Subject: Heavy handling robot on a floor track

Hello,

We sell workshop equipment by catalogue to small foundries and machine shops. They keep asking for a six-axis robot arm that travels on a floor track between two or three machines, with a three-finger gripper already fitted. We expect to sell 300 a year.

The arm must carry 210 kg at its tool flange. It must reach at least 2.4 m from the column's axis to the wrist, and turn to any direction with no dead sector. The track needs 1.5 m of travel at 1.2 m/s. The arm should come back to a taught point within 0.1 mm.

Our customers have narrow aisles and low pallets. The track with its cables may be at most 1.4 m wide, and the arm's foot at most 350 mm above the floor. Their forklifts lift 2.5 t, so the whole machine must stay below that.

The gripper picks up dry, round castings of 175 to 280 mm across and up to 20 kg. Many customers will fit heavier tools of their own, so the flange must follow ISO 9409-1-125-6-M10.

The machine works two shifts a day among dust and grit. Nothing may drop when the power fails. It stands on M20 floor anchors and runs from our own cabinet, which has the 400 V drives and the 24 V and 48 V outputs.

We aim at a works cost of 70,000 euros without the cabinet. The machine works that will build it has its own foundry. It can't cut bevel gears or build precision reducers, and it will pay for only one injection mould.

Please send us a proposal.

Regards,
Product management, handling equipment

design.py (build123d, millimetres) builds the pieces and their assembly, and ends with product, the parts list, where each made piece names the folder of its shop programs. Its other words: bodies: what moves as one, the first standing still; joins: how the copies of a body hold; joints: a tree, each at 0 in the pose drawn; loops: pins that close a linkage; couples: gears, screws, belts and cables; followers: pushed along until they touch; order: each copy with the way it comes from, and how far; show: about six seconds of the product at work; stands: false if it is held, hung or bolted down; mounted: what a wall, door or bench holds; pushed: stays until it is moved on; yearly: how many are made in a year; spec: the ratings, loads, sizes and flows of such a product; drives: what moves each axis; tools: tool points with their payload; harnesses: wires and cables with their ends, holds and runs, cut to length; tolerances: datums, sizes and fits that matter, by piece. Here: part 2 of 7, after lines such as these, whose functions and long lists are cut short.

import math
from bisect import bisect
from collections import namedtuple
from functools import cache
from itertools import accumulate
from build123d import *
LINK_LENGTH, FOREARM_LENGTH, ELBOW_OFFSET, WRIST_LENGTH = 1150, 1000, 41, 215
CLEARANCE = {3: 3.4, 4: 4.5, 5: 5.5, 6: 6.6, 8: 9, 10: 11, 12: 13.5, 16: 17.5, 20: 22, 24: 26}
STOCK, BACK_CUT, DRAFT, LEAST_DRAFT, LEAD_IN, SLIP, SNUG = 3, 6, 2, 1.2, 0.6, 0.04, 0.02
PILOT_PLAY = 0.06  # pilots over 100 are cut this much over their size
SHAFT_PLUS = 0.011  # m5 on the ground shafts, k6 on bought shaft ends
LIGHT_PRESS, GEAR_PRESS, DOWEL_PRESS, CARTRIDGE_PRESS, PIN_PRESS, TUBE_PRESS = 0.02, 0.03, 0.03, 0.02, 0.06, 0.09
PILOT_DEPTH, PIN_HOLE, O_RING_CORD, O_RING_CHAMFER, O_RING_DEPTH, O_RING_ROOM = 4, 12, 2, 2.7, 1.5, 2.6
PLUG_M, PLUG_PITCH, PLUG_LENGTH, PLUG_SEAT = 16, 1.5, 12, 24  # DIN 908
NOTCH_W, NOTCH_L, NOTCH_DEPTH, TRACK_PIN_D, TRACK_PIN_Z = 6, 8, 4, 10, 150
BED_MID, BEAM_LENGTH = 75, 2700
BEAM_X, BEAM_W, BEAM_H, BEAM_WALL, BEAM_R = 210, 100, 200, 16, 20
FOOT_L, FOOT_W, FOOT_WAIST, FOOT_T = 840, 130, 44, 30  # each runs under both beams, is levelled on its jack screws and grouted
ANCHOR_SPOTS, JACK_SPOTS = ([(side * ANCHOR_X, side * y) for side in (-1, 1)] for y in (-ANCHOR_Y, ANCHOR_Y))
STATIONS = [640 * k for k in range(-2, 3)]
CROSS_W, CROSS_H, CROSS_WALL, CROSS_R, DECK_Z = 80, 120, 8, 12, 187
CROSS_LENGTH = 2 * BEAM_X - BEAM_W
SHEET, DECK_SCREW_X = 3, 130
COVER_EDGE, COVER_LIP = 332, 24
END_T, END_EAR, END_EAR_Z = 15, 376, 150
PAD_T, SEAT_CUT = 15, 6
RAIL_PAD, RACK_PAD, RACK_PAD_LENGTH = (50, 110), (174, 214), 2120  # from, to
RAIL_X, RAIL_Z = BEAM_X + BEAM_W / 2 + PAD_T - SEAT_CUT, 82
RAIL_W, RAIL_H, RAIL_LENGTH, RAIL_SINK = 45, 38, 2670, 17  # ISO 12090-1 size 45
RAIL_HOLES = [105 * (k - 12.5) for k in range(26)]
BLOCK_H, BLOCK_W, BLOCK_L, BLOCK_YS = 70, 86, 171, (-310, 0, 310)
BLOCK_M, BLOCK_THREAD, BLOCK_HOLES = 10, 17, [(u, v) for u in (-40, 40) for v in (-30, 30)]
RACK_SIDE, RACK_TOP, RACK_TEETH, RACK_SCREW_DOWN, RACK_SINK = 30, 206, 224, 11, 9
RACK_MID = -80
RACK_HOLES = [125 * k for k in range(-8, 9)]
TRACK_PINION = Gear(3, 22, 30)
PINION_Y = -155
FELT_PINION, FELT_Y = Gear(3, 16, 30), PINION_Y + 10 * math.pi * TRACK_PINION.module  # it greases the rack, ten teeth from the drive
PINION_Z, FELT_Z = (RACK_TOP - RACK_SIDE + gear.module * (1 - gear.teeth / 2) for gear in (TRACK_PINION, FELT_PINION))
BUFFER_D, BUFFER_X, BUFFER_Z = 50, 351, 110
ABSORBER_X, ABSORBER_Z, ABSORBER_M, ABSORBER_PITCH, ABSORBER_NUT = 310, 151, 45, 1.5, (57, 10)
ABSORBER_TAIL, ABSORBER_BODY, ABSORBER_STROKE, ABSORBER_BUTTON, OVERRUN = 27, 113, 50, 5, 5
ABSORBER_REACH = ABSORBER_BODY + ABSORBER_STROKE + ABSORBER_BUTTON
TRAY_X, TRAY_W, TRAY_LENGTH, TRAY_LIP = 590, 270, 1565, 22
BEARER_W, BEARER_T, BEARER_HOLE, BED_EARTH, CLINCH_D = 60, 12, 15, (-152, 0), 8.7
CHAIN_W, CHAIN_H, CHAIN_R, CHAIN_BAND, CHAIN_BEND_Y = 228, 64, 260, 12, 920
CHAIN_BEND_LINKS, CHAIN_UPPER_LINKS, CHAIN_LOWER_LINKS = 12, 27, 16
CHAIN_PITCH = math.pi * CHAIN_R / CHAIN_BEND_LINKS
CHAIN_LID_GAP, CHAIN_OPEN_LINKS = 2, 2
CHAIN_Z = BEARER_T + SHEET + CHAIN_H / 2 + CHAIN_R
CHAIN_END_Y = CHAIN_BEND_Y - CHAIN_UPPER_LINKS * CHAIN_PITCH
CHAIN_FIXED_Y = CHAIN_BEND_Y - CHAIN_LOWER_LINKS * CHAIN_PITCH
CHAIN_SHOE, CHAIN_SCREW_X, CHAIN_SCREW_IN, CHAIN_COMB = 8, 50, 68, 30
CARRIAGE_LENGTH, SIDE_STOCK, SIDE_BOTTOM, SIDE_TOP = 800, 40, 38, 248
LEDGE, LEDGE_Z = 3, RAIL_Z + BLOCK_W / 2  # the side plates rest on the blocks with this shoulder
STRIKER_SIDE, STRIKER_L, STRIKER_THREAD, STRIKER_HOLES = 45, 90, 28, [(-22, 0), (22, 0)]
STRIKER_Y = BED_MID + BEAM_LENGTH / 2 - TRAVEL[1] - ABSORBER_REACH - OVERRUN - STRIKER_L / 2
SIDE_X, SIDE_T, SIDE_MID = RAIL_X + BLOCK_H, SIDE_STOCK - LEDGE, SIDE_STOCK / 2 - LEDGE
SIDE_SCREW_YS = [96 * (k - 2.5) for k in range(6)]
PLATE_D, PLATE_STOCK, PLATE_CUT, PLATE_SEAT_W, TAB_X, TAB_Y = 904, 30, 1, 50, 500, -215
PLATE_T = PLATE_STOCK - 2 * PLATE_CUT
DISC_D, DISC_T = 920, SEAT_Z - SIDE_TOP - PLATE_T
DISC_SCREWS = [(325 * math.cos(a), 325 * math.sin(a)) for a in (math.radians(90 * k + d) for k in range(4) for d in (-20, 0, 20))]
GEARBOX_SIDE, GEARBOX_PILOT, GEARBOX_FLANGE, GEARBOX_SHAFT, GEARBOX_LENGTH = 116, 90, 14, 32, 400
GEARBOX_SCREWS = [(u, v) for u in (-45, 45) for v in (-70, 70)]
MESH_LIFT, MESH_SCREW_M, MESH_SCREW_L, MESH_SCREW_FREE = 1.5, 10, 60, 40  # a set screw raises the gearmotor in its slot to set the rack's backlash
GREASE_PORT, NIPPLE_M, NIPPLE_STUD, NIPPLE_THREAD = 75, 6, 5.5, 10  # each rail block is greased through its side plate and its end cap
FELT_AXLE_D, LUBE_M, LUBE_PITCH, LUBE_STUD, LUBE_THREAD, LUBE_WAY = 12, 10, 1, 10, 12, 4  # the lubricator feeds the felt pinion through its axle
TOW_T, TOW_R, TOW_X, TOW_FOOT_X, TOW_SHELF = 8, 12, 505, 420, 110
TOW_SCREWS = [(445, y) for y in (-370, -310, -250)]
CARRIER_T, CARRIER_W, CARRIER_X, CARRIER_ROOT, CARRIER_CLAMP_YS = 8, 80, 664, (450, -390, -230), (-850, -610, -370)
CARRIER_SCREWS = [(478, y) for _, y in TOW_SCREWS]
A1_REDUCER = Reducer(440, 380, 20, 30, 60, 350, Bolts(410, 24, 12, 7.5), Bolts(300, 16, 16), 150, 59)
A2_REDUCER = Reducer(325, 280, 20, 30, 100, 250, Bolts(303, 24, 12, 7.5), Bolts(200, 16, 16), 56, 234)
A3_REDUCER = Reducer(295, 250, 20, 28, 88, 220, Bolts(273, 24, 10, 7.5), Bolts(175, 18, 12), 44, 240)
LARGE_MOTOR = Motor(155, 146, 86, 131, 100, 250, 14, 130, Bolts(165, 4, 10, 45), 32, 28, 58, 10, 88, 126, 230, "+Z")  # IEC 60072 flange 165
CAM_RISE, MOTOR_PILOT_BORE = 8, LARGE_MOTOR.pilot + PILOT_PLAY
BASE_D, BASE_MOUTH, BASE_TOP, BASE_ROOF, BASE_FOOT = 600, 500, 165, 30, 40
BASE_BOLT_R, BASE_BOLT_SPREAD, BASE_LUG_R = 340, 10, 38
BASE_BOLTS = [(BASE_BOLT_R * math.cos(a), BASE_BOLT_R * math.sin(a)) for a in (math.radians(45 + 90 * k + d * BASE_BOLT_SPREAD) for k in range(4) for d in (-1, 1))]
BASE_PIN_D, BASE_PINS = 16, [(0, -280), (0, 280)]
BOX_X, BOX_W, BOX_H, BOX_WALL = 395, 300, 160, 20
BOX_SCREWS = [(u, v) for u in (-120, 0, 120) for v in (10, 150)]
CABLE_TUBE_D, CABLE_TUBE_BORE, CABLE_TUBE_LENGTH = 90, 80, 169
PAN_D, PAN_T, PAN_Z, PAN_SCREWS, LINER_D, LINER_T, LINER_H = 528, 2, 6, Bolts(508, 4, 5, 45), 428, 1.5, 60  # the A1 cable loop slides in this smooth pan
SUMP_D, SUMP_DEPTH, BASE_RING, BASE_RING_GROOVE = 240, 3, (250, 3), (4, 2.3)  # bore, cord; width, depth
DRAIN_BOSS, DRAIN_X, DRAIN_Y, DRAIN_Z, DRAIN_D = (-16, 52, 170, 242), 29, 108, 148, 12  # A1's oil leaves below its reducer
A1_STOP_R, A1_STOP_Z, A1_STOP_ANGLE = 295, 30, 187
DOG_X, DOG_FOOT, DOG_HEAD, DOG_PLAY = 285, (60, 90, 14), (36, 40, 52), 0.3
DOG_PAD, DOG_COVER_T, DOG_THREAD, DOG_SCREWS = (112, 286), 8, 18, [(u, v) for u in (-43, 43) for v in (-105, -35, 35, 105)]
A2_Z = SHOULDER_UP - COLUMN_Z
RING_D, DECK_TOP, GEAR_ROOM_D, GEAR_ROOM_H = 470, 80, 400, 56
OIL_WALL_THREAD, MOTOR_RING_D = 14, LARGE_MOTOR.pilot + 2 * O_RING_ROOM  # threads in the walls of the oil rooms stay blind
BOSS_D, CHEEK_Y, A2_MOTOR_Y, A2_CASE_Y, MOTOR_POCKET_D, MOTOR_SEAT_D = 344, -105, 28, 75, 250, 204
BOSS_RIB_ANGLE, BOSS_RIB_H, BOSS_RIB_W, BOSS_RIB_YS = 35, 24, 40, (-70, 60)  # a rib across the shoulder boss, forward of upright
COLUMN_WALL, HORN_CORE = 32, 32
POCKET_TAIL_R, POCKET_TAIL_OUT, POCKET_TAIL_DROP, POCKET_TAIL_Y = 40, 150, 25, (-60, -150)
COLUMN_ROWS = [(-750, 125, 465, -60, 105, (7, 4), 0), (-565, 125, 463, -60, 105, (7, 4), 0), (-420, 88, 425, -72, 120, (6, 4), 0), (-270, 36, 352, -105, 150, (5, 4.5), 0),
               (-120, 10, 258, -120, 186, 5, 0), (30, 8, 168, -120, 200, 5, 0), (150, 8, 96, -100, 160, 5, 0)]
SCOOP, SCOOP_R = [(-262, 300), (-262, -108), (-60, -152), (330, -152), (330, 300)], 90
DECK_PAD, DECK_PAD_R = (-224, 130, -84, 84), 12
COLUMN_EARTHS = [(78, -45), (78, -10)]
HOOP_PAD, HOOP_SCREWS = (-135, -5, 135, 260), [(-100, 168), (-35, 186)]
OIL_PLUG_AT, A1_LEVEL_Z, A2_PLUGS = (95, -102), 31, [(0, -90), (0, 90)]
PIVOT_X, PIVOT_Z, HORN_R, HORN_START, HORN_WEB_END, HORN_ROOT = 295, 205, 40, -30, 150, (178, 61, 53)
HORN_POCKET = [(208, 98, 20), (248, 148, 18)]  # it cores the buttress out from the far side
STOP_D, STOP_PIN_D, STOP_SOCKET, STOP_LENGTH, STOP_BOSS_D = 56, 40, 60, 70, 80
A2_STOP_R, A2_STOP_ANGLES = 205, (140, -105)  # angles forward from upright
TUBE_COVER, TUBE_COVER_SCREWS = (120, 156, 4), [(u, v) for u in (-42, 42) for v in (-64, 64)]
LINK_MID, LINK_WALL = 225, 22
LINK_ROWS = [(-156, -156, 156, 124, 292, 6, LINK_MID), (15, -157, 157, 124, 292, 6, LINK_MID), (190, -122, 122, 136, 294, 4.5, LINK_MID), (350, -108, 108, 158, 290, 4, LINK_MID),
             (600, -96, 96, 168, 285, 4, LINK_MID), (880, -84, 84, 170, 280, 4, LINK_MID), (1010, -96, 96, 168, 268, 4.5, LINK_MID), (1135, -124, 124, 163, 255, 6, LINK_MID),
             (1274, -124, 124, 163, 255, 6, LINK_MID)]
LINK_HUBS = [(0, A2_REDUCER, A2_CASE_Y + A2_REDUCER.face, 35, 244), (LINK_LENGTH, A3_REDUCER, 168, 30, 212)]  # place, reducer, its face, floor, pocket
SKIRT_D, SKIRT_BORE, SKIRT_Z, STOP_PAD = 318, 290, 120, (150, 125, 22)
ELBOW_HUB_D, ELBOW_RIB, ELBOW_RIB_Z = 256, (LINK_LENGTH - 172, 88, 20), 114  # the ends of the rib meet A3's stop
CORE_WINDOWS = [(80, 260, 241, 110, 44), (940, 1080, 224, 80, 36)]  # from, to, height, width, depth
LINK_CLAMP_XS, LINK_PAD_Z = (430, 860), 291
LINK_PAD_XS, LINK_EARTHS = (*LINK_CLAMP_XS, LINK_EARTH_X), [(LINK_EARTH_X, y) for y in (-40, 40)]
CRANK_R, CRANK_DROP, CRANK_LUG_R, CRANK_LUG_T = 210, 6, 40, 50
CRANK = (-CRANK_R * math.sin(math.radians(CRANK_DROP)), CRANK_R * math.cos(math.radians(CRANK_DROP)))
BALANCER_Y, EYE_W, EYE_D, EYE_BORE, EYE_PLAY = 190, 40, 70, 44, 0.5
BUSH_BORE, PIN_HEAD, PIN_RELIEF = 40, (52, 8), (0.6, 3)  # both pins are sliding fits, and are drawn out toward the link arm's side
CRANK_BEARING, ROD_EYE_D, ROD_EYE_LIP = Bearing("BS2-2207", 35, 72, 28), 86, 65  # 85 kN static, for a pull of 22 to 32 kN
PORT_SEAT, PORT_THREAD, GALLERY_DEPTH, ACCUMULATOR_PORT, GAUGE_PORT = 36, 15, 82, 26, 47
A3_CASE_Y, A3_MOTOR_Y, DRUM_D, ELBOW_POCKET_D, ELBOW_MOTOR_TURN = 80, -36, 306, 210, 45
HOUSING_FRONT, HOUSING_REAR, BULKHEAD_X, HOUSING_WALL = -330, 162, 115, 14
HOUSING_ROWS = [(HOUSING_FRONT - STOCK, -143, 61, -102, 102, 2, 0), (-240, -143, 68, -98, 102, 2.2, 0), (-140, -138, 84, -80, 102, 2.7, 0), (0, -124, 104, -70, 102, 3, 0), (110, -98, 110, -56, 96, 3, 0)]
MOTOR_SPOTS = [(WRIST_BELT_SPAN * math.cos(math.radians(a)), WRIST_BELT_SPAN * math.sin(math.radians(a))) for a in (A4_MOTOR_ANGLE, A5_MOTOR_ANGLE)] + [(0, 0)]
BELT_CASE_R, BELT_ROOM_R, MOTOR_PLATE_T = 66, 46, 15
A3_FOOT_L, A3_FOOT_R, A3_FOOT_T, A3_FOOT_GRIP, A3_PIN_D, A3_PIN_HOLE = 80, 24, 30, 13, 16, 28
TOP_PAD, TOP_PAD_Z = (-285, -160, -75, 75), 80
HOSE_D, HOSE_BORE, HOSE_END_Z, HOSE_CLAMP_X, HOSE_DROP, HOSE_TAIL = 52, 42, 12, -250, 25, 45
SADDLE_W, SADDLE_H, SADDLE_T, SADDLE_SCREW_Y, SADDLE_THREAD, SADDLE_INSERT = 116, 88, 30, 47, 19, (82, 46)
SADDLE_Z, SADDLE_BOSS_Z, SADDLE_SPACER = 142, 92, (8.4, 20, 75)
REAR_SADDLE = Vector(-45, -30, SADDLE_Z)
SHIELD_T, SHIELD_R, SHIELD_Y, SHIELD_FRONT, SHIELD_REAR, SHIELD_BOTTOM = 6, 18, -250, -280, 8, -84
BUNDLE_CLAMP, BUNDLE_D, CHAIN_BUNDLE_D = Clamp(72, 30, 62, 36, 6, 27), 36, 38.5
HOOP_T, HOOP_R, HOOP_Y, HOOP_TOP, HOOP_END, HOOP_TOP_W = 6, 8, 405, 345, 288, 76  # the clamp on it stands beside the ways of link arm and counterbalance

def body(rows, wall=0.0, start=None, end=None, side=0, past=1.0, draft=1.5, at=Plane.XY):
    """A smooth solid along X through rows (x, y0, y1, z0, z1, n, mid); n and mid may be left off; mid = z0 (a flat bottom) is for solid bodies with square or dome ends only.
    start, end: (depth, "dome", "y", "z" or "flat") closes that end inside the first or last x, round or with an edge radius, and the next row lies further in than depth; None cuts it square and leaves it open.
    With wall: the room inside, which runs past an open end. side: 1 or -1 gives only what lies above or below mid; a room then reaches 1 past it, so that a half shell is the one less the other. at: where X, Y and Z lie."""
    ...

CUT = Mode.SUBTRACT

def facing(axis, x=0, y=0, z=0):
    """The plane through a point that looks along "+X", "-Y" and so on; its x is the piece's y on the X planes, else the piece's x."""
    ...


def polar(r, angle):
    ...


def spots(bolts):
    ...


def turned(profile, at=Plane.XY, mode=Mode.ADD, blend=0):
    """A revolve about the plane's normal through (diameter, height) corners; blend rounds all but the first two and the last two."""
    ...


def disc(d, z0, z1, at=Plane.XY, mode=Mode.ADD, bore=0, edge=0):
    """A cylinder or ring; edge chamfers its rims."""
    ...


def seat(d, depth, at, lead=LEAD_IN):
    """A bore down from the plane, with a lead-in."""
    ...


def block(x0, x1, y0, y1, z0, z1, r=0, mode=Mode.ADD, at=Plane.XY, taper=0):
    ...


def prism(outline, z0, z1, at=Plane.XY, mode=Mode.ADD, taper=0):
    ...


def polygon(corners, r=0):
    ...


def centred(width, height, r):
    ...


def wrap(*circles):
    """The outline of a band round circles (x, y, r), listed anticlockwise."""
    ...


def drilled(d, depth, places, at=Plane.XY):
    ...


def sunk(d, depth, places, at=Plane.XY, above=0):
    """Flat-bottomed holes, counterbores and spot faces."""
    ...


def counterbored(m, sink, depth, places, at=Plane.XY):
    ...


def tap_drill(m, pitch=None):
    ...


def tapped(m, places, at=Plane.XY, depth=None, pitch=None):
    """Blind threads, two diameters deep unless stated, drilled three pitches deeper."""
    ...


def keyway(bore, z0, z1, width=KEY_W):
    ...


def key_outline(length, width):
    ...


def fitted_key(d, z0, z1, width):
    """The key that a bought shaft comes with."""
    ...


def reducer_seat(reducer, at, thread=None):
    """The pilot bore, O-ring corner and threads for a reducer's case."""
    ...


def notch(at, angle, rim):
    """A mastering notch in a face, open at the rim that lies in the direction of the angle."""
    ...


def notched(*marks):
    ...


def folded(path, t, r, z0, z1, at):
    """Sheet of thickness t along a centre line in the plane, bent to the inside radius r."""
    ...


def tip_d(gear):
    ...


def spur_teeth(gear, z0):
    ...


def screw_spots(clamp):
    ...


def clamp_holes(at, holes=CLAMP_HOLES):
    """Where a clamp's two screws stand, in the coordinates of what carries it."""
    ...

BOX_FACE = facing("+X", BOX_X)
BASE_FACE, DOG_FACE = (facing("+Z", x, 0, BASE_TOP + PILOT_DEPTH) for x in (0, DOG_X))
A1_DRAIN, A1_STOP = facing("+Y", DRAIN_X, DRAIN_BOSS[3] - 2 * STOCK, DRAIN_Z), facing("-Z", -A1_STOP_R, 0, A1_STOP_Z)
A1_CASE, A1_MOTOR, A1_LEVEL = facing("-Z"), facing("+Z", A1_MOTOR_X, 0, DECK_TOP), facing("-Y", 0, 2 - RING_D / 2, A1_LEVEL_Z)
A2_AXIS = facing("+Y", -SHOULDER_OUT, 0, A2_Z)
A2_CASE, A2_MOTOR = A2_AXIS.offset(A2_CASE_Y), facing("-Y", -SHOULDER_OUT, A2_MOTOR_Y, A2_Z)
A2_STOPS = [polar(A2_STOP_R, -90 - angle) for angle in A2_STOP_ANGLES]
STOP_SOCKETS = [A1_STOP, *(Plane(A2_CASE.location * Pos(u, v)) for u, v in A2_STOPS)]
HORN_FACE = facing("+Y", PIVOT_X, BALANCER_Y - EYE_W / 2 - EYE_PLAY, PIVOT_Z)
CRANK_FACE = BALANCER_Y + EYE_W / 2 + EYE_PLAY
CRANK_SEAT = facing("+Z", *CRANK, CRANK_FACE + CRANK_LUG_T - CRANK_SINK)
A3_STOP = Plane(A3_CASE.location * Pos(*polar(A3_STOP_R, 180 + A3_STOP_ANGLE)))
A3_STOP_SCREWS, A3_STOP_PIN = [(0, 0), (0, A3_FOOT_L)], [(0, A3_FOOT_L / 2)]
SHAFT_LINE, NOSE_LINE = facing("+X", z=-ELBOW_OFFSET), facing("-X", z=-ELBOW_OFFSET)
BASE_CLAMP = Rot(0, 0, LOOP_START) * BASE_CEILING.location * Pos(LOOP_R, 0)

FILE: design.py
CARRIER_CLAMPS = [Pos(CARRIER_X, y, CARRIER_T) for y in CARRIER_CLAMP_YS]
HOOP_CLAMP = Pos(-225, 340, HOOP_TOP) * Rot(0, 0, 90)
LINK_CLAMPS = [Pos(x, 0, LINK_PAD_Z) * Rot(0, 0, -90) for x in LINK_CLAMP_XS]
ELBOW_CLAMP = Pos(-222, 44, TOP_PAD_Z) * Rot(0, 0, 200)  # turned away from the elbow, which widens the loop over A3
SHIELD_CLAMP = Pos(-10, -175, TOP_PAD_Z + SHIELD_T) * Rot(0, 0, -90)
HOSE_CLAMP = facing("-Y", HOSE_CLAMP_X, SHIELD_Y - SHIELD_T, HOSE_END_Z).location * Rot(0, 0, 90 + HOSE_DROP)


# Track


def beam_face(side):
    """The outer face of the beam on that side; its x runs along the track."""
    return Plane((side * BEAM_W / 2, 0, -FOOT_T - BEAM_H / 2), (0, side, 0), (side, 0, 0))


RAIL_SPOTS = [(y, RAIL_Z) for y in RAIL_HOLES]
RACK_PAD_SPOTS = [(y, RACK_TOP - RACK_SCREW_DOWN) for y in RACK_HOLES]
RACK_SPOTS = [(RACK_MID - BED_MID + y, z) for y, z in RACK_PAD_SPOTS]
RAIL_SEAT, RACK_SEAT = (RAIL_Z - RAIL_W / 2, RAIL_PAD[1]), (RACK_TOP, RACK_PAD[0])  # from the shoulder to the open edge
PAD_SEAT = Plane.XY.offset(PAD_T - SEAT_CUT)
COVER_SPOTS = [(0, y) for y in STATIONS]


def beam(side):
    face = beam_face(side)
    with BuildPart() as tube:
        with BuildSketch(Plane.XZ):
            RectangleRounded(BEAM_W, BEAM_H, BEAM_R)
            RectangleRounded(BEAM_W - 2 * BEAM_WALL, BEAM_H - 2 * BEAM_WALL, BEAM_R - BEAM_WALL, mode=CUT)
        extrude(amount=BEAM_LENGTH / 2, both=True)
        sunk(12, BEAM_WALL + 1, RAIL_SPOTS, face)
        if side > 0:
            sunk(8, BEAM_WALL + 1, RACK_SPOTS, face)
        else:
            sunk(TRACK_PIN_D, BEAM_WALL + 1, [(BED_MID, TRACK_PIN_Z)], face)
        sunk(6, BEAM_WALL + 1, COVER_SPOTS, Plane.XY.offset(BEAM_H / 2))
    return tube.part


def make_plain_beam():
    return beam(-1)


def make_rack_beam():
    return beam(1)


def seat_pad(length, edges, seat_edges, m, places):
    with BuildPart() as pad:
        block(-length / 2, length / 2, *edges, 0, PAD_T)
        block(-length, length, *seat_edges, 0, SEAT_CUT, mode=CUT, at=PAD_SEAT)
        sunk(m, PAD_T, places, PAD_SEAT)
    return pad.part


def make_rail_pad():
    return seat_pad(RAIL_LENGTH, RAIL_PAD, RAIL_SEAT, 12, RAIL_SPOTS)


def make_rack_pad():
    return seat_pad(RACK_PAD_LENGTH, RACK_PAD, RACK_SEAT, 8, RACK_PAD_SPOTS)


DECK_SPOTS = [(-DECK_SCREW_X, 0), (DECK_SCREW_X, 0)]


def make_crosspiece():
    with BuildPart() as tube:
        with BuildSketch(Plane.YZ):
            RectangleRounded(CROSS_W, CROSS_H, CROSS_R)
            RectangleRounded(CROSS_W - 2 * CROSS_WALL, CROSS_H - 2 * CROSS_WALL, CROSS_R - CROSS_WALL, mode=CUT)
        extrude(amount=CROSS_LENGTH / 2, both=True)
        sunk(6, CROSS_WALL + 1, DECK_SPOTS, Plane.XY.offset(CROSS_H / 2))
    return tube.part


def make_foot():
    with BuildPart() as foot:
        with BuildSketch() as plan:
            Rectangle(FOOT_L, FOOT_W)
            Rectangle(CROSS_LENGTH - 24, FOOT_W, mode=CUT)
            Rectangle(CROSS_LENGTH, FOOT_WAIST)
            fillet(plan.vertices(), 10)
        extrude(amount=FOOT_T)
        with Locations(*ANCHOR_SPOTS):
            Hole(CLEARANCE[20] / 2)
        with Locations(*JACK_SPOTS):
            Hole(16 / 2)
    return foot.part


BUFFER_SPOTS = [(-BUFFER_X, BUFFER_Z), (BUFFER_X, BUFFER_Z)]
ABSORBER_SPOTS = [(-ABSORBER_X, ABSORBER_Z), (ABSORBER_X, ABSORBER_Z)]


def make_end_plate():
    inner, top = CROSS_LENGTH / 2, FOOT_T + BEAM_H + SHEET
    half = [(inner - 22, DECK_Z - CROSS_H), (inner - 4, FOOT_T), (END_EAR, FOOT_T), (END_EAR, END_EAR_Z), (COVER_EDGE, top), (inner, top), (inner - 10, DECK_Z + SHEET)]
    with BuildPart() as plate:
        prism(polygon(half + [(-x, z) for x, z in half[::-1]], 8), 0, END_T)
        with Locations(*BUFFER_SPOTS):
            Hole(10 / 2)
        with Locations(*ABSORBER_SPOTS):
            Hole((ABSORBER_M + 1) / 2)
    return plate.part


def make_deck():
    with BuildPart() as deck:
        with BuildSketch():
            RectangleRounded(CROSS_LENGTH - 4, BEAM_LENGTH - 4, 12)
            with Locations(*[(x, y) for x, _ in DECK_SPOTS for y in STATIONS]):
                Circle(4, mode=CUT)
        extrude(amount=SHEET)
    return deck.part


COVER_PATH = [(-BEAM_W / 2, SHEET / 2), (COVER_EDGE - BEAM_X - SHEET / 2, SHEET / 2), (COVER_EDGE - BEAM_X - SHEET / 2, SHEET - COVER_LIP)]


def make_rail_cover():
    with BuildPart() as cover:
        folded(COVER_PATH, SHEET, SHEET, 2 - BEAM_LENGTH / 2, BEAM_LENGTH / 2 - 2, Plane.XZ)
        with Locations(*COVER_SPOTS):
            Hole(4)
    return cover.part


BEARER_SPOTS = [(0, -BEARER_HOLE), (0, BEARER_HOLE)]


def make_tray_bearer():
    with BuildPart() as bearer:
        block(FOOT_L / 2 - TRAY_X, TRAY_W / 2, -BEARER_W / 2, BEARER_W / 2, 0, BEARER_T, r=3)
        with Locations(*BEARER_SPOTS, BED_EARTH):
            Hole(6 / 2)
    return bearer.part


TRAY_PATH = [(side * (TRAY_W - SHEET) / 2, z) for side, z in ((-1, TRAY_LIP), (-1, SHEET / 2), (1, SHEET / 2), (1, TRAY_LIP))]
TRAY_SPOTS = [(0, y + v) for y in STATIONS for _, v in BEARER_SPOTS if y + v < 0]
CHAIN_ANCHOR_SPOTS = [(side * CHAIN_SCREW_X, CHAIN_FIXED_Y + CHAIN_SCREW_IN - BED_MID) for side in (-1, 1)]


def make_chain_tray():
    with BuildPart() as tray:
        folded(TRAY_PATH, SHEET, SHEET, 1, TRAY_LENGTH, Plane.XZ)
        with Locations(*TRAY_SPOTS):
            Hole(4)
        with Locations(*CHAIN_ANCHOR_SPOTS):
            Hole(CLINCH_D / 2)
    return tray.part


def rail_section(play):
    w, waist, h = RAIL_W / 2 + play, RAIL_W / 2 - 6 + play, RAIL_H
    half = [(w, -play), (w, 0.45 * h), (waist, 0.58 * h), (waist, 0.68 * h), (w, 0.8 * h), (w, h - 2 + play), (w - 2, h + play)]
    return polygon(half + [(-y, z) for y, z in half[::-1]])


def make_rail():
    with BuildPart() as rail:
        prism(rail_section(0), -RAIL_LENGTH / 2, RAIL_LENGTH / 2, Plane.YZ)
        counterbored(12, RAIL_SINK, RAIL_H, [(x, 0) for x in RAIL_HOLES], Plane.XY.offset(RAIL_H))
    return rail.part


def make_rail_block():
    with BuildPart() as runner:
        block(20 - BLOCK_L / 2, BLOCK_L / 2 - 20, -BLOCK_W / 2, BLOCK_W / 2, 10, BLOCK_H)
        block(-BLOCK_L / 2, BLOCK_L / 2, 1 - BLOCK_W / 2, BLOCK_W / 2 - 1, 10, BLOCK_H - 3)  # end caps
        disc(12, BLOCK_H - 3, BLOCK_H, facing("+Z", GREASE_PORT), bore=LUBE_WAY)  # grease adapter with its O-ring
        prism(rail_section(0.05), -BLOCK_L, BLOCK_L, Plane.YZ, CUT)
        sunk(BLOCK_M, BLOCK_THREAD, BLOCK_HOLES, Plane.XY.offset(BLOCK_H))
    return runner.part


def make_rack():
    """It lies along x with its teeth toward -y, and one tooth stands over the pinion."""
    m = TRACK_PINION.module
    pitch, slope, line = math.pi * m, math.tan(math.radians(20)), m - RACK_SIDE
    first = (PINION_Y - RACK_MID + pitch / 2) % pitch - pitch * RACK_TEETH / 2
    half = [(pitch / 4 + 1.1 * m * slope, line - 1.1 * m), (pitch / 4 - 1.25 * m * slope, line + 1.25 * m)]
    gap = polygon(half + [(-x, y) for x, y in half[::-1]])
    with BuildPart() as rack:
        with BuildSketch():
            Rectangle(pitch * RACK_TEETH, RACK_SIDE, align=(Align.CENTER, Align.MAX))
            with Locations(*[(first + k * pitch, 0) for k in range(RACK_TEETH)]):
                add(gap, mode=CUT)
        extrude(amount=RACK_SIDE)
        counterbored(8, RACK_SINK, RACK_SIDE, [(x, -RACK_SCREW_DOWN) for x in RACK_HOLES], Plane.XY.offset(RACK_SIDE))
    return rack.part


def make_end_buffer():
    with BuildPart() as buffer:
        disc(BUFFER_D, 0, BUFFER_D, edge=2)
        disc(10, -END_T, 0)
    return buffer.part


def make_shock_absorber():
    with BuildPart() as absorber:
        disc(ABSORBER_M, -ABSORBER_TAIL, ABSORBER_BODY, edge=1)
        disc(14, 0, ABSORBER_REACH)
        disc(35, ABSORBER_REACH - ABSORBER_BUTTON, ABSORBER_REACH, edge=1)
    return absorber.part


def chain_links(places, half_width, bars):
    """Joint lines, pivots and crossbars of links, each at a place whose y runs along the chain."""
    with BuildPart() as marks:
        for side in (-1, 1):
            disc(26, half_width - 3, half_width + 1, facing("+X" if side > 0 else "-X"))
            block(side * (half_width - 3), side * (half_width + 1), CHAIN_PITCH / 2 - 6, CHAIN_PITCH / 2 - 2, -CHAIN_H, CHAIN_H)
    with BuildPart() as rungs:
        for z0, z1 in bars:
            block(6 - half_width, half_width - 6, -19, 19, z0, z1)
    add([at * marks.part for at in places], mode=CUT)
    if bars:
        add([at * rungs.part for at in places])


def chain_shoe(half_width, at):
    """An end bracket's plate, with a comb for cable ties."""
    block(6 - half_width, half_width - 6, 0, TOW_SHELF - 10, 0, CHAIN_SHOE, at=at)
    for x in (-80, -48, -16, 16, 48, 80):
        block(x - 4, x + 4, 0, CHAIN_COMB, 0, CHAIN_SHOE, mode=CUT, at=at)
    block(-84, 84, 0, CHAIN_COMB, 0, 3, mode=CUT, at=at)
    sunk(CLEARANCE[6], CHAIN_SHOE, [(side * CHAIN_SCREW_X, CHAIN_SCREW_IN) for side in (-1, 1)], at.offset(CHAIN_SHOE))


def make_chain_loop():
    """The upper run and the bend, about the bend's centre."""
    half, outer, inner, end = CHAIN_W / 2, CHAIN_R + CHAIN_H / 2, CHAIN_R - CHAIN_H / 2, CHAIN_END_Y - CHAIN_BEND_Y
    links = [Pos(0, -(k + 0.5) * CHAIN_PITCH, CHAIN_R) for k in range(CHAIN_UPPER_LINKS)]
    links += [Rot(-180 * (k + 0.5) / CHAIN_BEND_LINKS, 0, 0) * Pos(0, 0, CHAIN_R) for k in range(CHAIN_BEND_LINKS)]
    with BuildPart() as chain:
        with BuildSketch(Plane.YZ.offset(-half), Plane.YZ.offset(half - CHAIN_BAND)):
            Circle(outer)
            Circle(inner, mode=CUT)
            Rectangle(outer, 2 * outer, align=(Align.MAX, Align.CENTER), mode=CUT)
            with Locations((0, CHAIN_R)):
                Rectangle(-end, CHAIN_H, align=(Align.MAX, Align.CENTER))
        extrude(amount=CHAIN_BAND)
        chain_links(links, half, [(CHAIN_H / 2 - 8, CHAIN_H / 2 - 2), (2 - CHAIN_H / 2, 7 - CHAIN_H / 2)])
        with Locations(*[at * Pos(0, 0, CHAIN_H / 2 - 6.5) for at in links[:CHAIN_UPPER_LINKS - CHAIN_OPEN_LINKS] + links[CHAIN_UPPER_LINKS:]]):  # lids close its outer side
            Box(CHAIN_W - CHAIN_BAND, CHAIN_PITCH - CHAIN_LID_GAP, 2)
        block(-half, half, -outer, outer, -outer, 15 - outer, mode=CUT)  # it runs between the lower links' cheeks
        chain_shoe(half, facing("+Z", 0, end, inner))
    return chain.part


def make_chain_run():
    """The links that lie in the tray, from the fixed end."""
    half, length = CHAIN_W / 2 + CHAIN_BAND + 1, CHAIN_LOWER_LINKS * CHAIN_PITCH
    with BuildPart() as chain:
        for side in (-1, 1):
            block(side * half, side * (half - CHAIN_BAND), 0, length + CHAIN_PITCH / 2, 0, CHAIN_H)
        chain_links([Pos(0, (k + 0.5) * CHAIN_PITCH, CHAIN_H / 2) for k in range(CHAIN_LOWER_LINKS)], half, [(4 - CHAIN_H / 2, CHAIN_SHOE - CHAIN_H / 2)])
        chain_shoe(half, Plane.XY)
    return chain.part


# Carriage

BLOCK_SPOTS = [(y + u, RAIL_Z + v) for y in BLOCK_YS for u, v in BLOCK_HOLES]
BLOCK_SINK, PLATE_SINK = 12, 17
STRIKER_SPOTS = [(side * STRIKER_Y + u, ABSORBER_Z + v) for side in (-1, 1) for u, v in STRIKER_HOLES]
SIDE_EDGE = facing("+Y", 0, SIDE_TOP, SIDE_MID)
SIDE_SPOTS = [(y, 0) for y in SIDE_SCREW_YS]
GEARBOX_FACE = facing("+Z", PINION_Y, PINION_Z, SIDE_T)
GREASE_SPOTS, FELT_SPOT = [(y + GREASE_PORT, RAIL_Z) for y in BLOCK_YS], (FELT_Y, FELT_Z)
LUBE_FACES = [facing("+Z", *FELT_SPOT, SIDE_T), facing("-Z", *FELT_SPOT, -LEDGE)]
MESH_FACE, MESH_DEPTH = facing("-Y", PINION_Y, SIDE_BOTTOM, SIDE_T / 2), PINION_Z - GEARBOX_PILOT / 2 - SIDE_BOTTOM


def side_plate_outline(top=SIDE_TOP):
    with BuildSketch() as plan:
        with Locations((0, (SIDE_BOTTOM + top) / 2)):
            Rectangle(CARRIAGE_LENGTH, top - SIDE_BOTTOM)
        fillet(plan.vertices().group_by(Axis.Y)[0], 10)
    return plan.sketch


@cache
def carriage_side():
    top = Plane.XY.offset(SIDE_T)
    with BuildPart() as plate:
        prism(side_plate_outline(), -LEDGE, SIDE_T)
        block(-CARRIAGE_LENGTH, CARRIAGE_LENGTH, 0, LEDGE_Z, -LEDGE, 0, mode=CUT)
        counterbored(BLOCK_M, BLOCK_SINK, SIDE_T, BLOCK_SPOTS, top)
        counterbored(16, PLATE_SINK, SIDE_STOCK, STRIKER_SPOTS, top)
        tapped(16, SIDE_SPOTS, SIDE_EDGE)
        sunk(tap_drill(NIPPLE_M), SIDE_STOCK, GREASE_SPOTS, top)
        sunk(NIPPLE_M, NIPPLE_THREAD, GREASE_SPOTS, top)
    return plate.part


def make_side_plate():
    with BuildPart() as plate:
        add(carriage_side())
        with Locations((0, TRACK_PIN_Z)):
            Hole(TRACK_PIN_D / 2)
    return plate.part


def make_striker():
    with BuildPart() as striker:
        block(-STRIKER_L / 2, STRIKER_L / 2, -STRIKER_SIDE / 2, STRIKER_SIDE / 2, -STRIKER_SIDE, 0)
        tapped(16, STRIKER_HOLES, depth=STRIKER_THREAD)
    return striker.part


def mesh_slot(width):
    return key_outline(width + 2 * MESH_LIFT, width)


def make_drive_plate():
    with BuildPart() as plate:
        add(carriage_side())
        prism(mesh_slot(GEARBOX_PILOT), 0, -SIDE_STOCK, GEARBOX_FACE, CUT)
        prism(mesh_slot(GEARBOX_PILOT + 2 * LEAD_IN), 0, -LEAD_IN, GEARBOX_FACE, CUT, taper=45)
        tapped(10, GEARBOX_SCREWS, GEARBOX_FACE)
        drilled(CLEARANCE[MESH_SCREW_M], MESH_SCREW_FREE, [(0, 0)], MESH_FACE)
        sunk(MESH_SCREW_M, MESH_DEPTH, [(0, 0)], MESH_FACE)
        sunk(tap_drill(LUBE_M, LUBE_PITCH), SIDE_STOCK, [(0, 0)], LUBE_FACES[0])
        for face in LUBE_FACES:
            sunk(LUBE_M, LUBE_THREAD, [(0, 0)], face)
    return plate.part


PLATE_SPOTS = [(side * (SIDE_X + SIDE_MID), y) for side in (-1, 1) for y in SIDE_SCREW_YS]
PLATE_SEATS = [Plane((side * (SIDE_X + SIDE_MID), 0, 0), (0, 1, 0), (0, 0, -1)) for side in (-1, 1)]


def make_carriage_plate():
    x, y = SIDE_X + SIDE_T + 4, CARRIAGE_LENGTH / 2
    top = Plane.XY.offset(PLATE_T)
    with BuildPart() as plate:
        with BuildSketch() as plan:
            Circle(PLATE_D / 2)
            Rectangle(2 * x, PLATE_D, mode=Mode.INTERSECT)
            Polygon((SIDE_X, -y), (TAB_X, -y), (TAB_X, TAB_Y), (x, TAB_Y + 60), (SIDE_X, TAB_Y + 60), align=None)  # it carries the tow arm
            fillet(plan.vertices(), 20)
        prism(plan.sketch, -PLATE_CUT, PLATE_T)
        for at in PLATE_SEATS:
            block(-y, y, -PLATE_SEAT_W / 2, PLATE_SEAT_W / 2, 0, PLATE_CUT, mode=CUT, at=at)
        counterbored(16, PLATE_SINK, PLATE_T, PLATE_SPOTS, top)
        sunk(16, PLATE_STOCK, DISC_SCREWS, top)
        sunk(10, PLATE_STOCK, TOW_SCREWS + CARRIER_SCREWS, top)
    return plate.part


def make_robot_plate():
    top = Plane.XY.offset(DISC_T)
    with BuildPart() as plate:
        disc(DISC_D, 0, DISC_T)
        counterbored(16, PLATE_SINK, DISC_T, DISC_SCREWS, top)
        sunk(24, DISC_T, BASE_BOLTS, top)
        sunk(BASE_PIN_D - DOWEL_PRESS, DISC_T, BASE_PINS, top)
    return plate.part


TOW_TOP = CHAIN_Z + CHAIN_R - CHAIN_H / 2

TOW_PATH = [(TOW_FOOT_X, SIDE_TOP + PLATE_T + TOW_T / 2), (TOW_X, SIDE_TOP + PLATE_T + TOW_T / 2), (TOW_X, TOW_TOP - TOW_T / 2), (TRAY_X + CHAIN_W / 2, TOW_TOP - TOW_T / 2)]
TOW_CHAIN_SPOTS = [(TRAY_X + side * CHAIN_SCREW_X, CHAIN_END_Y + CHAIN_SCREW_IN) for side in (-1, 1)]


def make_tow_arm():
    low, near, far = SIDE_TOP + PLATE_T, -CARRIAGE_LENGTH / 2, TAB_Y - 5
    outline = [(near, low - 20), (far, low - 20), (far, low + 110), (CHAIN_END_Y + TOW_SHELF, TOW_TOP - 40), (CHAIN_END_Y + TOW_SHELF, TOW_TOP + 20),
               (CHAIN_END_Y, TOW_TOP + 20), (CHAIN_END_Y, TOW_TOP - 100), (near, low + 45)]
    with BuildPart() as arm:
        folded(TOW_PATH, TOW_T, TOW_R, 0, 10 - CHAIN_END_Y, Plane.XZ)
        prism(polygon(outline, 10), 0, 2 * TRAY_X, Plane.YZ, Mode.INTERSECT)
        sunk(CLEARANCE[10], TOW_T, TOW_SCREWS, Plane.XY.offset(low + TOW_T))
        sunk(6, TOW_T, TOW_CHAIN_SPOTS, Plane.XY.offset(TOW_TOP))
    return arm.part


CARRIER_SPOTS = [spot for at in CARRIER_CLAMPS for spot in clamp_holes(at, screw_spots(BUNDLE_CLAMP))]


def make_cable_carrier():
    (root, near, far), inner, outer, end = CARRIER_ROOT, CARRIER_X - CARRIER_W / 2, CARRIER_X + CARRIER_W / 2, CARRIER_CLAMP_YS[0] - BUNDLE_CLAMP.width
    with BuildPart() as carrier:
        prism(polygon([(root, near), (inner, near), (inner, end), (outer, end), (outer, far), (root, far)], 12), 0, CARRIER_T)
        with Locations(*CARRIER_SCREWS):
            Hole(CLEARANCE[10] / 2)
        with Locations(*CARRIER_SPOTS):
            Hole(BUNDLE_CLAMP.m / 2)
    return carrier.part


GEARMOTOR_SOCKETS = [facing("-X", -GEARBOX_LENGTH - 14, v, GEARBOX_SIDE / 2 + 2) for v in (-22, 22)]


def make_track_gearmotor():
    half = GEARBOX_SIDE / 2
    along = facing("-X", z=half + 2)
    with BuildPart() as case:
        block(-half, half, -half - 24, half + 24, 0, GEARBOX_FLANGE, r=10)
        block(-half, half, -half, half, GEARBOX_FLANGE, GEARBOX_SIDE, r=10)
        disc(GEARBOX_PILOT - SLIP, -SIDE_T, 0)
        disc(100, half - 2, half + 62, along)
        block(-half, half, -half, half, half + 60, GEARBOX_LENGTH - 40, r=18, at=along)
        disc(104, GEARBOX_LENGTH - 44, GEARBOX_LENGTH, along, edge=4)
        for socket in GEARMOTOR_SOCKETS:
            disc(24, -16, 0, socket)
        for u, v in GEARBOX_SCREWS:
            prism(mesh_slot(CLEARANCE[10]), 0, GEARBOX_FLANGE, facing("+Z", u, v), CUT)
        disc(40.1, -SIDE_T, half, mode=CUT)
    return case.part


PINION_X = RAIL_X + 3


def make_track_gearmotor_shaft():
    tip = PINION_X - SIDE_X - SIDE_T
    with BuildPart() as shaft:
        disc(40, tip + TRACK_PINION.width, GEARBOX_SIDE / 2 - 0.1)
        disc(GEARBOX_SHAFT + SHAFT_PLUS, tip, 0)
        fitted_key(GEARBOX_SHAFT, tip + 2, tip + TRACK_PINION.width - 2, 10)
    return shaft.part


def keyed_gear(gear, bore, key, tight=GEAR_PRESS):
    with BuildPart() as wheel:
        disc(tip_d(gear), 0, gear.width, bore=bore - tight, edge=LEAD_IN)
        spur_teeth(gear, 0)
        keyway(bore, 0, gear.width, key)
    return wheel.part


def make_track_pinion():
    return keyed_gear(TRACK_PINION, GEARBOX_SHAFT, 10)


FELT_FROM = SIDE_X - LEDGE - PINION_X - FELT_PINION.width


def make_felt_pinion():
    with BuildPart() as wheel:
        disc(tip_d(FELT_PINION), FELT_FROM, FELT_FROM + FELT_PINION.width, bore=FELT_AXLE_D + 0.1)
        spur_teeth(FELT_PINION, FELT_FROM)
    return wheel.part


def make_felt_axle():
    middle, end = FELT_FROM + FELT_PINION.width / 2, FELT_FROM + FELT_PINION.width + 0.2
    with BuildPart() as axle:
        hexagon(17, 0, FELT_FROM - 0.2)
        disc(LUBE_M, -LUBE_STUD, 0)
        disc(FELT_AXLE_D, 0, end)
        disc(FELT_AXLE_D + 8, end, end + 2)
        disc(LUBE_WAY, -LUBE_STUD, middle + LUBE_WAY, mode=CUT)
        disc(LUBE_WAY / 2, 0, FELT_AXLE_D, facing("+X", z=middle), CUT)
    return axle.part


def make_lubricator():
    with BuildPart() as cartridge:
        turned([(0, -LUBE_STUD), (LUBE_M, -LUBE_STUD), (LUBE_M, 0), (18, 0), (18, 6), (50, 20), (50, 66), (44, 70), (0, 70)])
        disc(LUBE_WAY, -LUBE_STUD, 20, mode=CUT)
    return cartridge.part


def make_grease_nipple():
    with BuildPart() as nipple:
        hexagon(7, 0, 3)
        turned([(0, -NIPPLE_STUD), (NIPPLE_M, -NIPPLE_STUD), (NIPPLE_M, 3), (4.6, 5), (6.5, 7.5), (4, 10), (0, 10)])
        Hole(1)
    return nipple.part


# Castings. Each has its skin, the rooms that cores leave in it, and its machining.


def side_boss(x0, x1, z0, z1, y0, y1, draft=DRAFT):
    """A boss that is drawn along y, with draft both ways from y = 0."""
    for end in (y0, y1):
        block(x0, x1, z0, z1, 0, -end, r=8, at=Plane.XZ, taper=draft)


@cache
def base_skin():
    top = BASE_TOP + PILOT_DEPTH + STOCK
    with BuildPart() as skin:
        turned([(0, -STOCK), (BASE_D, -STOCK), (BASE_D - 4, 26), (524, 44), (480, 120), (436, 160), (390, top), (0, top)], blend=16)
        for k in range(4):
            a, b = BASE_BOLTS[2 * k: 2 * k + 2]
            prism(wrap((*a, BASE_LUG_R), (*b, BASE_LUG_R), (*polar(200, 45 + 90 * k), 110)), -STOCK, BASE_FOOT + 2, taper=4)
            with BuildSketch(Plane.XY.offset(BASE_FOOT).rotated((0, 0, 45 + 90 * k))):  # a rib between each pair of bolts
                with Locations((275, 0)):
                    SlotOverall(170, 30)
            with BuildSketch(Plane.XY.offset(145).rotated((0, 0, 45 + 90 * k))):
                with Locations((205, 0)):
                    SlotOverall(36, 18)
            loft()
        block(120, BOX_X + STOCK + 2.5, -BOX_W / 2 - 2, BOX_W / 2 + 2, -STOCK, BOX_H, r=10, taper=LEAST_DRAFT)
        block(220, 304, -BOX_W / 2 - 30, BOX_W / 2 + 30, -STOCK, BASE_FOOT + 2, r=6, taper=4)
        prism(centred(DOG_PAD[0] + 4, DOG_PAD[1] + 4, 12), -BOX_WALL, STOCK, DOG_FACE, taper=4)
        block(*DRAIN_BOSS, 100, top, r=10, taper=DRAFT)
    return skin.part


@cache
def base_rooms():
    ceiling, top = BASE_TOP - BASE_ROOF - STOCK, BASE_TOP + PILOT_DEPTH + STOCK
    with BuildPart() as room:
        turned([(0, -STOCK), (BASE_MOUTH, -STOCK), (456, 32), (412, 108), (384, ceiling), (0, ceiling)], blend=16)
        disc(CABLE_TUBE_D - 2 * STOCK, 0, top)
        block(BOX_WALL - BOX_W / 2, BOX_W / 2 - BOX_WALL, BOX_WALL - 2, BOX_H - BOX_WALL, 200, BOX_X + 12, r=12, at=Plane.YZ)
        block(-100, 100, BOX_WALL - 2, 110, 150, 210, r=12, at=Plane.YZ)
    return room.part


DOG_TRAVEL = round(-A1_STOP_R * math.sin(math.radians(A1_STOP_ANGLE)) + (STOP_D + DOG_HEAD[1]) / 2)
DOG_POCKET = (DOG_FOOT[0] + 2 * DOG_PLAY, DOG_FOOT[1] + 2 * DOG_TRAVEL, 8)
DRAIN_LENGTH, BASE_NOTCH = A1_DRAIN.origin.Y - DRAIN_Y + DRAIN_D / 2, notch(BASE_FACE, 90, DRAIN_BOSS[3] - 2)


def make_base():
    top, floor, bolts = BASE_FACE, Plane.XY.offset(BASE_TOP), A1_REDUCER.out_bolts
    with BuildPart() as base:
        add(base_skin())
        add(base_rooms(), mode=CUT)
        split(bisect_by=Plane.XY)
        split(bisect_by=top, keep=Keep.BOTTOM)
        split(bisect_by=BOX_FACE, keep=Keep.BOTTOM)
        seat(A1_REDUCER.out + PILOT_PLAY, PILOT_DEPTH, top)
        disc(SUMP_D, -SUMP_DEPTH, 0, floor, CUT)
        disc(BASE_RING[0] + 2 * BASE_RING_GROOVE[0], -BASE_RING_GROOVE[1], 0, floor, CUT, bore=BASE_RING[0])
        seat(CABLE_TUBE_D, BASE_ROOF + STOCK, floor.offset(-SUMP_DEPTH))
        drilled(DRAIN_D, BASE_TOP - DRAIN_Z, [(DRAIN_X, DRAIN_Y)], floor)
        drilled(tap_drill(PLUG_M, PLUG_PITCH), DRAIN_LENGTH, [(0, 0)], A1_DRAIN)
        sunk(PLUG_SEAT, 0, [(0, 0)], A1_DRAIN, above=10)
        sunk(PLUG_M, PORT_THREAD, [(0, 0)], A1_DRAIN)
        prism(centred(*DOG_POCKET), -DOG_FOOT[2], 0, DOG_FACE, CUT)
        tapped(10, DOG_SCREWS, DOG_FACE, DOG_THREAD)
        notched(BASE_NOTCH)
        counterbored(bolts.m, STOCK + 1, BASE_ROOF + 2 * STOCK, spots(bolts), facing("-Z", z=BASE_TOP - BASE_ROOF - STOCK - 1))
        counterbored(24, 4, BASE_FOOT + 4, BASE_BOLTS, Plane.XY.offset(BASE_FOOT + 4))
        drilled(BASE_PIN_D + 0.5, 16, BASE_PINS, facing("-Z"))
        tapped(6, BOX_SCREWS, BOX_FACE)
        disc(PAN_D + 2, 0, PAN_Z, mode=CUT)
        tapped(PAN_SCREWS.m, spots(PAN_SCREWS), facing("-Z", z=PAN_Z))
        tapped(BUNDLE_CLAMP.m, screw_spots(BUNDLE_CLAMP), Plane(BASE_CLAMP))
    return base.part


COLUMN_ENDS = dict(start=(170, "z"), end=(20, "dome"), at=Plane.XZ)


@cache
def column_scoop():
    with BuildPart() as scoop:
        prism(polygon(SCOOP, SCOOP_R), DECK_TOP + STOCK, 400)
        fillet(scoop.edges().group_by(Axis.Z)[0], 12)
        split(bisect_by=Plane.YZ.offset(COLUMN_ROWS[-1][0] + 5), keep=Keep.BOTTOM)
    return scoop.part


@cache
def pocket_tail():
    """The mouth of the A2 motor's pocket runs out toward the column's foot."""
    with BuildPart() as tail:
        prism(wrap((0, 0, MOTOR_SEAT_D / 2), (*polar(POCKET_TAIL_OUT, POCKET_TAIL_DROP), POCKET_TAIL_R)), *POCKET_TAIL_Y, A2_AXIS, taper=DRAFT)
    return tail.part


def horn_buttress():
    """It carries the counterbalance's pivot up from the ring."""
    with BuildPart() as buttress:
        for end in (HORN_START + 3, HORN_WEB_END):
            prism(wrap((PIVOT_X, PIVOT_Z, HORN_R + 3), HORN_ROOT), 0, -end, Plane.XZ, taper=DRAFT)
        rims = buttress.edges().group_by(Axis.Y)
        fillet(rims[0] + rims[-1], 18)
    return buttress.part


@cache
def column_skin():
    top, flange = DECK_TOP + STOCK, A2_CASE_Y + STOCK
    horn_end = HORN_FACE.origin.Y + STOCK
    with BuildPart() as skin:
        add(body(COLUMN_ROWS, **COLUMN_ENDS))
        turned([(0, -STOCK), (RING_D, -STOCK), (RING_D, 52), (RING_D - 44, top), (RING_D - 90, top), (0, top)], blend=20)
        turned([(0, CHEEK_Y - 3), (BOSS_D - 60, CHEEK_Y - 3), (BOSS_D - 4, CHEEK_Y - 3), (BOSS_D + 6, 0), (BOSS_D, flange), (0, flange)], A2_AXIS, blend=18)
        for u, v in A2_STOPS:
            ear = wrap((u, v, STOP_BOSS_D / 2), (0.62 * u, 0.62 * v, STOP_BOSS_D / 2 - 1))
            prism(ear, 0, flange, A2_AXIS, taper=DRAFT)
        rib = wrap(*[(*polar(BOSS_D / 2 + out - BOSS_RIB_W / 2, -90 - BOSS_RIB_ANGLE), BOSS_RIB_W / 2 + flare) for out, flare in ((BOSS_RIB_H, 0), (0, 10))])
        for end in BOSS_RIB_YS:
            prism(rib, 0, end, A2_AXIS, taper=DRAFT)
        side_boss(-A1_STOP_R - STOP_BOSS_D / 2, 15 - RING_D / 2, A1_STOP_Z - STOCK - 1, DECK_TOP - 10, -STOP_BOSS_D / 2, STOP_BOSS_D / 2)
        turned([(0, HORN_START), (HORN_R, HORN_START), (2 * HORN_R + 10, HORN_START), (2 * HORN_R + 14, 0), (2 * HORN_R - 2, horn_end), (0, horn_end)], facing("+Y", PIVOT_X, 0, PIVOT_Z), blend=18)
        add(horn_buttress())
    return skin.part


@cache
def column_rooms():
    floor = A2_MOTOR_Y - STOCK
    way = Plane((-480, -35, A2_Z - 30), z_dir=(240, -15, -70))  # the A2 motor's cables pass here
    with BuildPart() as room:
        add(body(COLUMN_ROWS, COLUMN_WALL, **COLUMN_ENDS))
        block(-560, -284, -300, 300, 0, 500, mode=Mode.INTERSECT)
        disc(2 * A2_STOP_R + STOP_D, floor, 200, A2_AXIS, CUT)
        sunk(STOP_BOSS_D, STOP_SOCKET + 10, A2_STOPS, A2_CASE)
        sunk(STOP_BOSS_D, STOP_SOCKET + 14, [(0, 0)], A1_STOP)
        disc(90, 150, 290, way)
        turned([(0, CHEEK_Y - 20), (MOTOR_POCKET_D + 10, CHEEK_Y - 20), (MOTOR_POCKET_D + 6, CHEEK_Y + 30), (BOSS_D - 50, CHEEK_Y + 60), (BOSS_D - 50, floor), (100, floor), (0, floor)], A2_AXIS, blend=10)
        add(pocket_tail())
        disc(LARGE_MOTOR.pilot - 2 * STOCK, 0, A2_CASE_Y, A2_AXIS)
        disc(A2_REDUCER.spigot - 2 * STOCK, A2_CASE_Y - A2_REDUCER.sunk - 1 + STOCK, A2_CASE_Y + STOCK, A2_AXIS)
        turned([(0, -STOCK), (A1_REDUCER.spigot - 2 * STOCK, -STOCK), (A1_REDUCER.spigot - 2 * STOCK, 32), (GEAR_ROOM_D, 44), (GEAR_ROOM_D, GEAR_ROOM_H), (100, GEAR_ROOM_H), (0, GEAR_ROOM_H)], blend=5)
        disc(HORN_CORE, HORN_START - HORN_FACE.origin.Y, STOCK, HORN_FACE)
        prism(wrap(*HORN_POCKET), 0, -HORN_WEB_END, Plane.XZ)
        disc(CABLE_TUBE_D + 8, 0, DECK_TOP + STOCK)
        disc(LARGE_MOTOR.pilot - 44, -DECK_TOP / 2, STOCK, A1_MOTOR)
    return room.part


A1_SEAL, LEVEL_LENGTH, A2_WALL = (CABLE_TUBE_D, 110, 12), (RING_D - A1_REDUCER.spigot) / 2 + STOCK, A2_CASE_Y - A2_REDUCER.sunk - A2_MOTOR_Y
COLUMN_NOTCHES = [notch(A1_CASE, -90, RING_D / 2), notch(A2_CASE, 180, BOSS_D / 2)]


def make_column():
    deck = Plane.XY.offset(DECK_TOP)
    with BuildPart() as column:
        add(column_skin())
        add(column_scoop(), mode=CUT)
        add(column_rooms(), mode=CUT)
        disc(RING_D + 40, 0, 20, A1_CASE, CUT)
        reducer_seat(A1_REDUCER, A1_CASE)
        for pad in (DECK_PAD, HOOP_PAD):
            block(*pad, DECK_TOP, DECK_TOP + 10, r=DECK_PAD_R, mode=CUT)
        seat(*A1_SEAL[1:], deck)
        tapped(10, HOOP_SCREWS, deck, OIL_WALL_THREAD)
        tapped(6, TUBE_COVER_SCREWS + COLUMN_EARTHS, deck)
        sunk(PLUG_SEAT, 0, [(0, 0)], A1_LEVEL, above=10)
        sunk(PLUG_M, LEVEL_LENGTH, [(0, 0)], A1_LEVEL)
        sunk(PLUG_SEAT, 0, [OIL_PLUG_AT], deck, above=10)
        sunk(PLUG_M, DECK_TOP - GEAR_ROOM_H + 1, [OIL_PLUG_AT], deck)
        disc(BOSS_D + 10, 0, 40, A2_CASE, CUT)
        sunk(STOP_BOSS_D, 0, A2_STOPS, A2_CASE, above=40)
        sunk(STOP_D + 8, 0, [(0, 0)], A1_STOP, above=10)
        reducer_seat(A2_REDUCER, A2_CASE)
        for socket in STOP_SOCKETS:
            seat(STOP_PIN_D, STOP_SOCKET, socket)
        notched(*COLUMN_NOTCHES)
        disc(MOTOR_SEAT_D, 0, 10, A2_MOTOR, CUT)
        disc(MOTOR_PILOT_BORE, 0, A2_CASE_Y, A2_AXIS, CUT)
        sunk(PLUG_M, A2_WALL, A2_PLUGS, A2_MOTOR)
        for flange in (A1_MOTOR, A2_MOTOR):
            disc(MOTOR_RING_D, -O_RING_DEPTH, 0, flange, CUT)
            seat(MOTOR_PILOT_BORE, PILOT_DEPTH - O_RING_DEPTH, flange.offset(-O_RING_DEPTH), LEAD_IN / 2)
            tapped(10, spots(LARGE_MOTOR.bolts), flange, OIL_WALL_THREAD)
        disc(2 * HORN_R + 30, 0, 10, HORN_FACE, CUT)
        seat(BUSH_BORE, CRANK_LUG_T, HORN_FACE)
    return column.part


LINK_ENDS = dict(start=(162, "z"), end=(135, "z"))


@cache
def link_skin():
    lug, elbow = wrap((*CRANK, CRANK_LUG_R + 1), (0, 100, 75)), facing("+Z", LINK_LENGTH)
    with BuildPart() as skin:
        add(body(LINK_ROWS, **LINK_ENDS))
        turned([(0, SKIRT_Z), (SKIRT_D, SKIRT_Z), (328, LINK_MID), (0, LINK_MID)])
        turned([(0, LINK_MID), (328, LINK_MID), (321, 297), (270, 297), (0, 297)], blend=20)
        turned([(0, 159), (ELBOW_HUB_D, 159), (262, LINK_MID), (0, LINK_MID)], elbow)
        turned([(0, LINK_MID), (262, LINK_MID), (259, 260), (200, 260), (0, 260)], elbow, blend=14)
        for (x, y, r), ends in ((STOP_PAD, (123, 250)), (ELBOW_RIB, (ELBOW_RIB_Z, 236))):
            for end in ends:
                prism(wrap((x, -y, r), (x, y, r)), LINK_MID, end, taper=DRAFT)
        for end in (LINK_MID - 6, LINK_MID + 24):  # the gate is ground off this pad
            block(-165, -150, -26, 26, LINK_MID, end, taper=LEAST_DRAFT)
        prism(lug, LINK_MID, CRANK_FACE + CRANK_LUG_T, taper=DRAFT)
        prism(lug, LINK_MID, CRANK_FACE + 4, taper=DRAFT)
        turned([(0, CRANK_FACE - STOCK), (EYE_D - 2, CRANK_FACE - STOCK), (EYE_D, LINK_MID), (0, LINK_MID)], facing("+Z", *CRANK))
        for x in LINK_PAD_XS:
            block(x - 24, x + 24, -60, 60, LINK_PAD_Z - 30, LINK_PAD_Z + STOCK, r=14, taper=6)
    return skin.part


@cache
def link_rooms():
    with BuildPart() as room:
        add(body(LINK_ROWS[1:8], LINK_WALL))
        block(118, LINK_LENGTH - 96, -200, 200, 100, 300, mode=Mode.INTERSECT)
        turned([(0, 100), (SKIRT_BORE + 44, 100), (SKIRT_BORE + 44, 165), (LINK_HUBS[0][4] + 40, 205), (LINK_HUBS[0][4] + 40, 300), (0, 300)], mode=CUT)
        disc(LINK_HUBS[1][4] + 36, 100, 300, facing("+Z", LINK_LENGTH), CUT)
        for x in LINK_CLAMP_XS:  # metal for the clamps' threads
            block(x - 20, x + 20, -120, 120, LINK_PAD_Z - 26, LINK_PAD_Z, mode=CUT)
        for x0, x1, z, width, depth in CORE_WINDOWS:
            block(-width / 2, width / 2, z - depth / 2, z + depth / 2, x0, x1, r=depth / 2 - 2, at=Plane.YZ)
        for x, reducer, face, floor, pocket in LINK_HUBS:
            turned([(0, 315), (pocket + 10, 315), (pocket, face + floor + STOCK), (100, face + floor + STOCK), (0, face + floor + STOCK)], facing("+Z", x), blend=6)
    return room.part


@cache
def link_skirt_room():
    floor = LINK_HUBS[0][2] - PILOT_DEPTH
    with BuildPart() as room:
        turned([(0, 110), (SKIRT_BORE + 5, 110), (SKIRT_BORE, floor), (100, floor), (0, floor)], blend=4)
    return room.part


ELBOW_FACE = facing("-Z", LINK_LENGTH, 0, LINK_HUBS[1][2] - PILOT_DEPTH)
LINK_NOTCHES = [notch(facing("-Z", z=SKIRT_Z), 90, SKIRT_D / 2), notch(ELBOW_FACE, 0, ELBOW_HUB_D / 2)]
LINK_PAD_SPOTS = [spot for clamp in LINK_CLAMPS for spot in clamp_holes(clamp)] + LINK_EARTHS


def make_link_arm():
    crank = facing("-Z", *CRANK, CRANK_FACE)
    with BuildPart() as link:
        add(link_skin())
        add([link_rooms(), link_skirt_room()], mode=CUT)
        disc(A3_REDUCER.od, 0, 20, ELBOW_FACE, CUT)
        notched(*LINK_NOTCHES)
        for x, reducer, face, floor, pocket in LINK_HUBS:
            seat(reducer.out + PILOT_PLAY, PILOT_DEPTH, facing("-Z", x, 0, face - PILOT_DEPTH))
            counterbored(reducer.out_bolts.m, STOCK + 1, floor + 2 * STOCK, spots(reducer.out_bolts), facing("+Z", x, 0, face + floor + STOCK + 1))
        disc(EYE_D + 14, 0, 10, crank, CUT)
        seat(CRANK_BEARING.bore, CRANK_LUG_T + 1, crank)
        sunk(PIN_HEAD[0] + 2, 0, [(0, 0)], CRANK_SEAT, above=10)
        seat(CRANK_BEARING.bore, 1, CRANK_SEAT)
        for x in LINK_PAD_XS:
            block(x - 30, x + 30, -70, 70, LINK_PAD_Z, LINK_PAD_Z + 10, mode=CUT)
        tapped(6, LINK_PAD_SPOTS, Plane.XY.offset(LINK_PAD_Z))
    return link.part


def belt_case_outline(r):
    return wrap(*[(u, v, r) for u, v in MOTOR_SPOTS[::-1]])


def a3_stop_outline(r):
    return wrap(*[(u, v, r) for u, v in A3_STOP_SCREWS])


@cache
def housing_skin():
    flange = A3_CASE_Y + STOCK
    with BuildPart() as skin:
        add(body(HOUSING_ROWS, at=Plane.XZ))
        turned([(0, -108), (232, -108), (244, -60), (DRUM_D, 0), (DRUM_D - 6, flange), (0, flange)], facing("+Y"))
        loft([SHAFT_LINE.offset(BULKHEAD_X - 34) * belt_case_outline(BELT_CASE_R - 36), SHAFT_LINE.offset(BULKHEAD_X - 4) * belt_case_outline(BELT_CASE_R)])
        prism(belt_case_outline(BELT_CASE_R), BULKHEAD_X - 4, HOUSING_REAR + STOCK, SHAFT_LINE)
        side_boss(*TOP_PAD[:2], 0, TOP_PAD_Z + STOCK + 3, *TOP_PAD[2:])
        side_boss(REAR_SADDLE.X - 20, REAR_SADDLE.X + 20, 80, SADDLE_Z + STOCK + 3, REAR_SADDLE.Y - SADDLE_W / 2 - 2, REAR_SADDLE.Y + SADDLE_W / 2)
        prism(a3_stop_outline(A3_FOOT_R + 2), -A3_CASE_Y, STOCK, A3_STOP, taper=LEAST_DRAFT)
    return skin.part
